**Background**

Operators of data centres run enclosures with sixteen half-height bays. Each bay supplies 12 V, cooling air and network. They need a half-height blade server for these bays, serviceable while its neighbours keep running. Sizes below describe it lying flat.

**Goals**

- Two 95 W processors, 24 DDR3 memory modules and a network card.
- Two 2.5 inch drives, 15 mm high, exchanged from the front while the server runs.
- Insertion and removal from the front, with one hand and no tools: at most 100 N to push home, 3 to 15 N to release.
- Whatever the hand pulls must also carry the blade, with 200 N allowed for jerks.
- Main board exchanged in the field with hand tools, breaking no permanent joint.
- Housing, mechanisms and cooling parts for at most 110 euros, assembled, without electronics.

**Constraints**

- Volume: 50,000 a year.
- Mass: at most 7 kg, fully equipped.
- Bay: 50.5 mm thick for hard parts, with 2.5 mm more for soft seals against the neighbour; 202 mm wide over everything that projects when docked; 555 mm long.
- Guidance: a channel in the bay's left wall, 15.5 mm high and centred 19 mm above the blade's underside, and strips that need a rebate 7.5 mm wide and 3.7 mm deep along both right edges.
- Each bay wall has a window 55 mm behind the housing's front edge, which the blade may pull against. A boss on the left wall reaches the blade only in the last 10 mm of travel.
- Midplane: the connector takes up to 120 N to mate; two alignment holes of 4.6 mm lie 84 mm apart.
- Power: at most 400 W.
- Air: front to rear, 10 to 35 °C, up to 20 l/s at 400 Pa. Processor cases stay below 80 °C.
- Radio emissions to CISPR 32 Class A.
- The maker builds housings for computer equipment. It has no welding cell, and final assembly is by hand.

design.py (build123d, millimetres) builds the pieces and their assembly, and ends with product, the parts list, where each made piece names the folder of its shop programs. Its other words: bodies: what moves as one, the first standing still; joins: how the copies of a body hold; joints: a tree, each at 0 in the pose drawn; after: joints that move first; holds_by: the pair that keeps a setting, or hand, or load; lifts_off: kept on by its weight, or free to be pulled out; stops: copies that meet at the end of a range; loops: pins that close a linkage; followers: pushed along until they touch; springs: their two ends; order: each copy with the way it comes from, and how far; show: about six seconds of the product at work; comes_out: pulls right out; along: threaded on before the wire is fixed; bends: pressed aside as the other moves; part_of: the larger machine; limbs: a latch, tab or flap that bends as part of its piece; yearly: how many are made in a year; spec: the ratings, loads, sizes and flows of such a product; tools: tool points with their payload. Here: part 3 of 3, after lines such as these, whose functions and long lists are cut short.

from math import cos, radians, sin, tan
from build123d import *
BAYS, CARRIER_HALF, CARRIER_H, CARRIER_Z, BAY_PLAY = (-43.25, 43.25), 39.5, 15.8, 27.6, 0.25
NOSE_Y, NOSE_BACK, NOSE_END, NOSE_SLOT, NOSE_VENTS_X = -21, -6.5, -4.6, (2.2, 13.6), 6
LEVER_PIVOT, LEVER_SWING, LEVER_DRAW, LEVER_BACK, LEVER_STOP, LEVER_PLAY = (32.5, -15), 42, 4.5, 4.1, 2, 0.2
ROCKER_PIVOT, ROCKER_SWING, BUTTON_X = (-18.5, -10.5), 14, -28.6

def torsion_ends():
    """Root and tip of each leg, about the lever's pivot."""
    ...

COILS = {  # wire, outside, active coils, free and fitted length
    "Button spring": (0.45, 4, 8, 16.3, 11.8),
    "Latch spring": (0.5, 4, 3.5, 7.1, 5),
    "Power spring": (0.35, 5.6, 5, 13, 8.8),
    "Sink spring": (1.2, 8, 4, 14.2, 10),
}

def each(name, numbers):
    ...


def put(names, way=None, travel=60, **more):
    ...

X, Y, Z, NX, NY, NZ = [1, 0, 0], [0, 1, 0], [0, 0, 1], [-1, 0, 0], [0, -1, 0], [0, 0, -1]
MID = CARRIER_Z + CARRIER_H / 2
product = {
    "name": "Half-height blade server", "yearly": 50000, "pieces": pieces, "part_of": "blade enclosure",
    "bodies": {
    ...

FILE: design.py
for n, x in enumerate(BAYS, 1):  # the two drive carriers
    drive, lever, button = f"drive {n}", f"lever {n}", f"button {n}"
    frame, pins, screws = f"Carrier-{n}", each("Carrier pin", (2 * n - 1, 2 * n)), each("Drive screw", range(4 * n - 3, 4 * n + 1))
    hinge = Vector(x + LEVER_PIVOT[0], LEVER_PIVOT[1], CARRIER_Z)
    product["bodies"] |= {drive: [frame, f"Drive-{n}", f"Carrier shield-{n}", f"Light pipe-{n}", f"Lever spring-{n}", f"Button spring-{n}", *pins, *screws],
                          lever: [f"Carrier lever-{n}"], button: [f"Carrier button-{n}"]}
    product["joins"] += [[pin, frame, "press"] for pin in pins] + [[f"Light pipe-{n}", frame, "glue"]]
    product["joints"] += [
        {"name": drive, "type": "slide", "on": "frame", "moves": drive, "at": [x, 0, MID], "axis": NY, "range": [0, 115], "comes_out": True,
         "after": {button: ROCKER_SWING, lever: LEVER_SWING}, "holds_by": [f"Carrier lever-{n}", f"Bay-{n}"]},
        {"name": lever, "type": "hinge", "on": drive, "moves": lever, "at": [hinge.X, hinge.Y, MID], "axis": Z, "range": [0, LEVER_SWING],
         "after": {button: ROCKER_SWING}, "holds_by": [f"Carrier button-{n}", f"Carrier lever-{n}"]},
        {"name": button, "type": "hinge", "on": drive, "moves": button, "at": [x + ROCKER_PIVOT[0], ROCKER_PIVOT[1], MID], "axis": NZ, "range": [0, ROCKER_SWING]}]
    product["stops"] += [{"joint": drive, "at": 0, "between": [frame, f"Bay-{n}"]},
                         {"joint": lever, "at": LEVER_SWING, "between": [f"Carrier lever-{n}", frame]},
                         *[{"joint": button, "at": at, "between": [f"Carrier button-{n}", frame]} for at in (0, ROCKER_SWING)]]
    product["bends"] += [[f"Carrier shield-{n}", "Front shield-1"]]
    product["springs"] += [
        {"copy": f"Lever spring-{n}", "from": [lever, hinge + torsion_ends()[0][1]], "to": [drive, hinge + torsion_ends()[1][1]]},
        {"copy": f"Button spring-{n}", "from": [drive, [x + BUTTON_X, NOSE_BACK, MID]], "to": [button, [x + BUTTON_X, NOSE_BACK - COILS["Button spring"][4], MID]]}]
    product["order"] += [
        {"group": drive, "steps": [
            put(frame), put(f"Light pipe-{n}", path=[[0, 2.5, 0], [-10, 0, 0]]), put(f"Button spring-{n}", NY, 25), put(f"Carrier button-{n}", NY, 25),
            put(f"Lever spring-{n}", NY, 25), put(f"Carrier lever-{n}", path=[[1.2, 0, 0], [0, -20, 0]]), put(pins, Z, 20),
            put(f"Carrier shield-{n}", Z, 25), put(f"Drive-{n}", Z, 25), put(screws[:2], X, 10), put(screws[2:], NX, 10)]},
        put("@" + drive, NY, 130)]  # it goes in with its lever open, and shutting the lever locks it
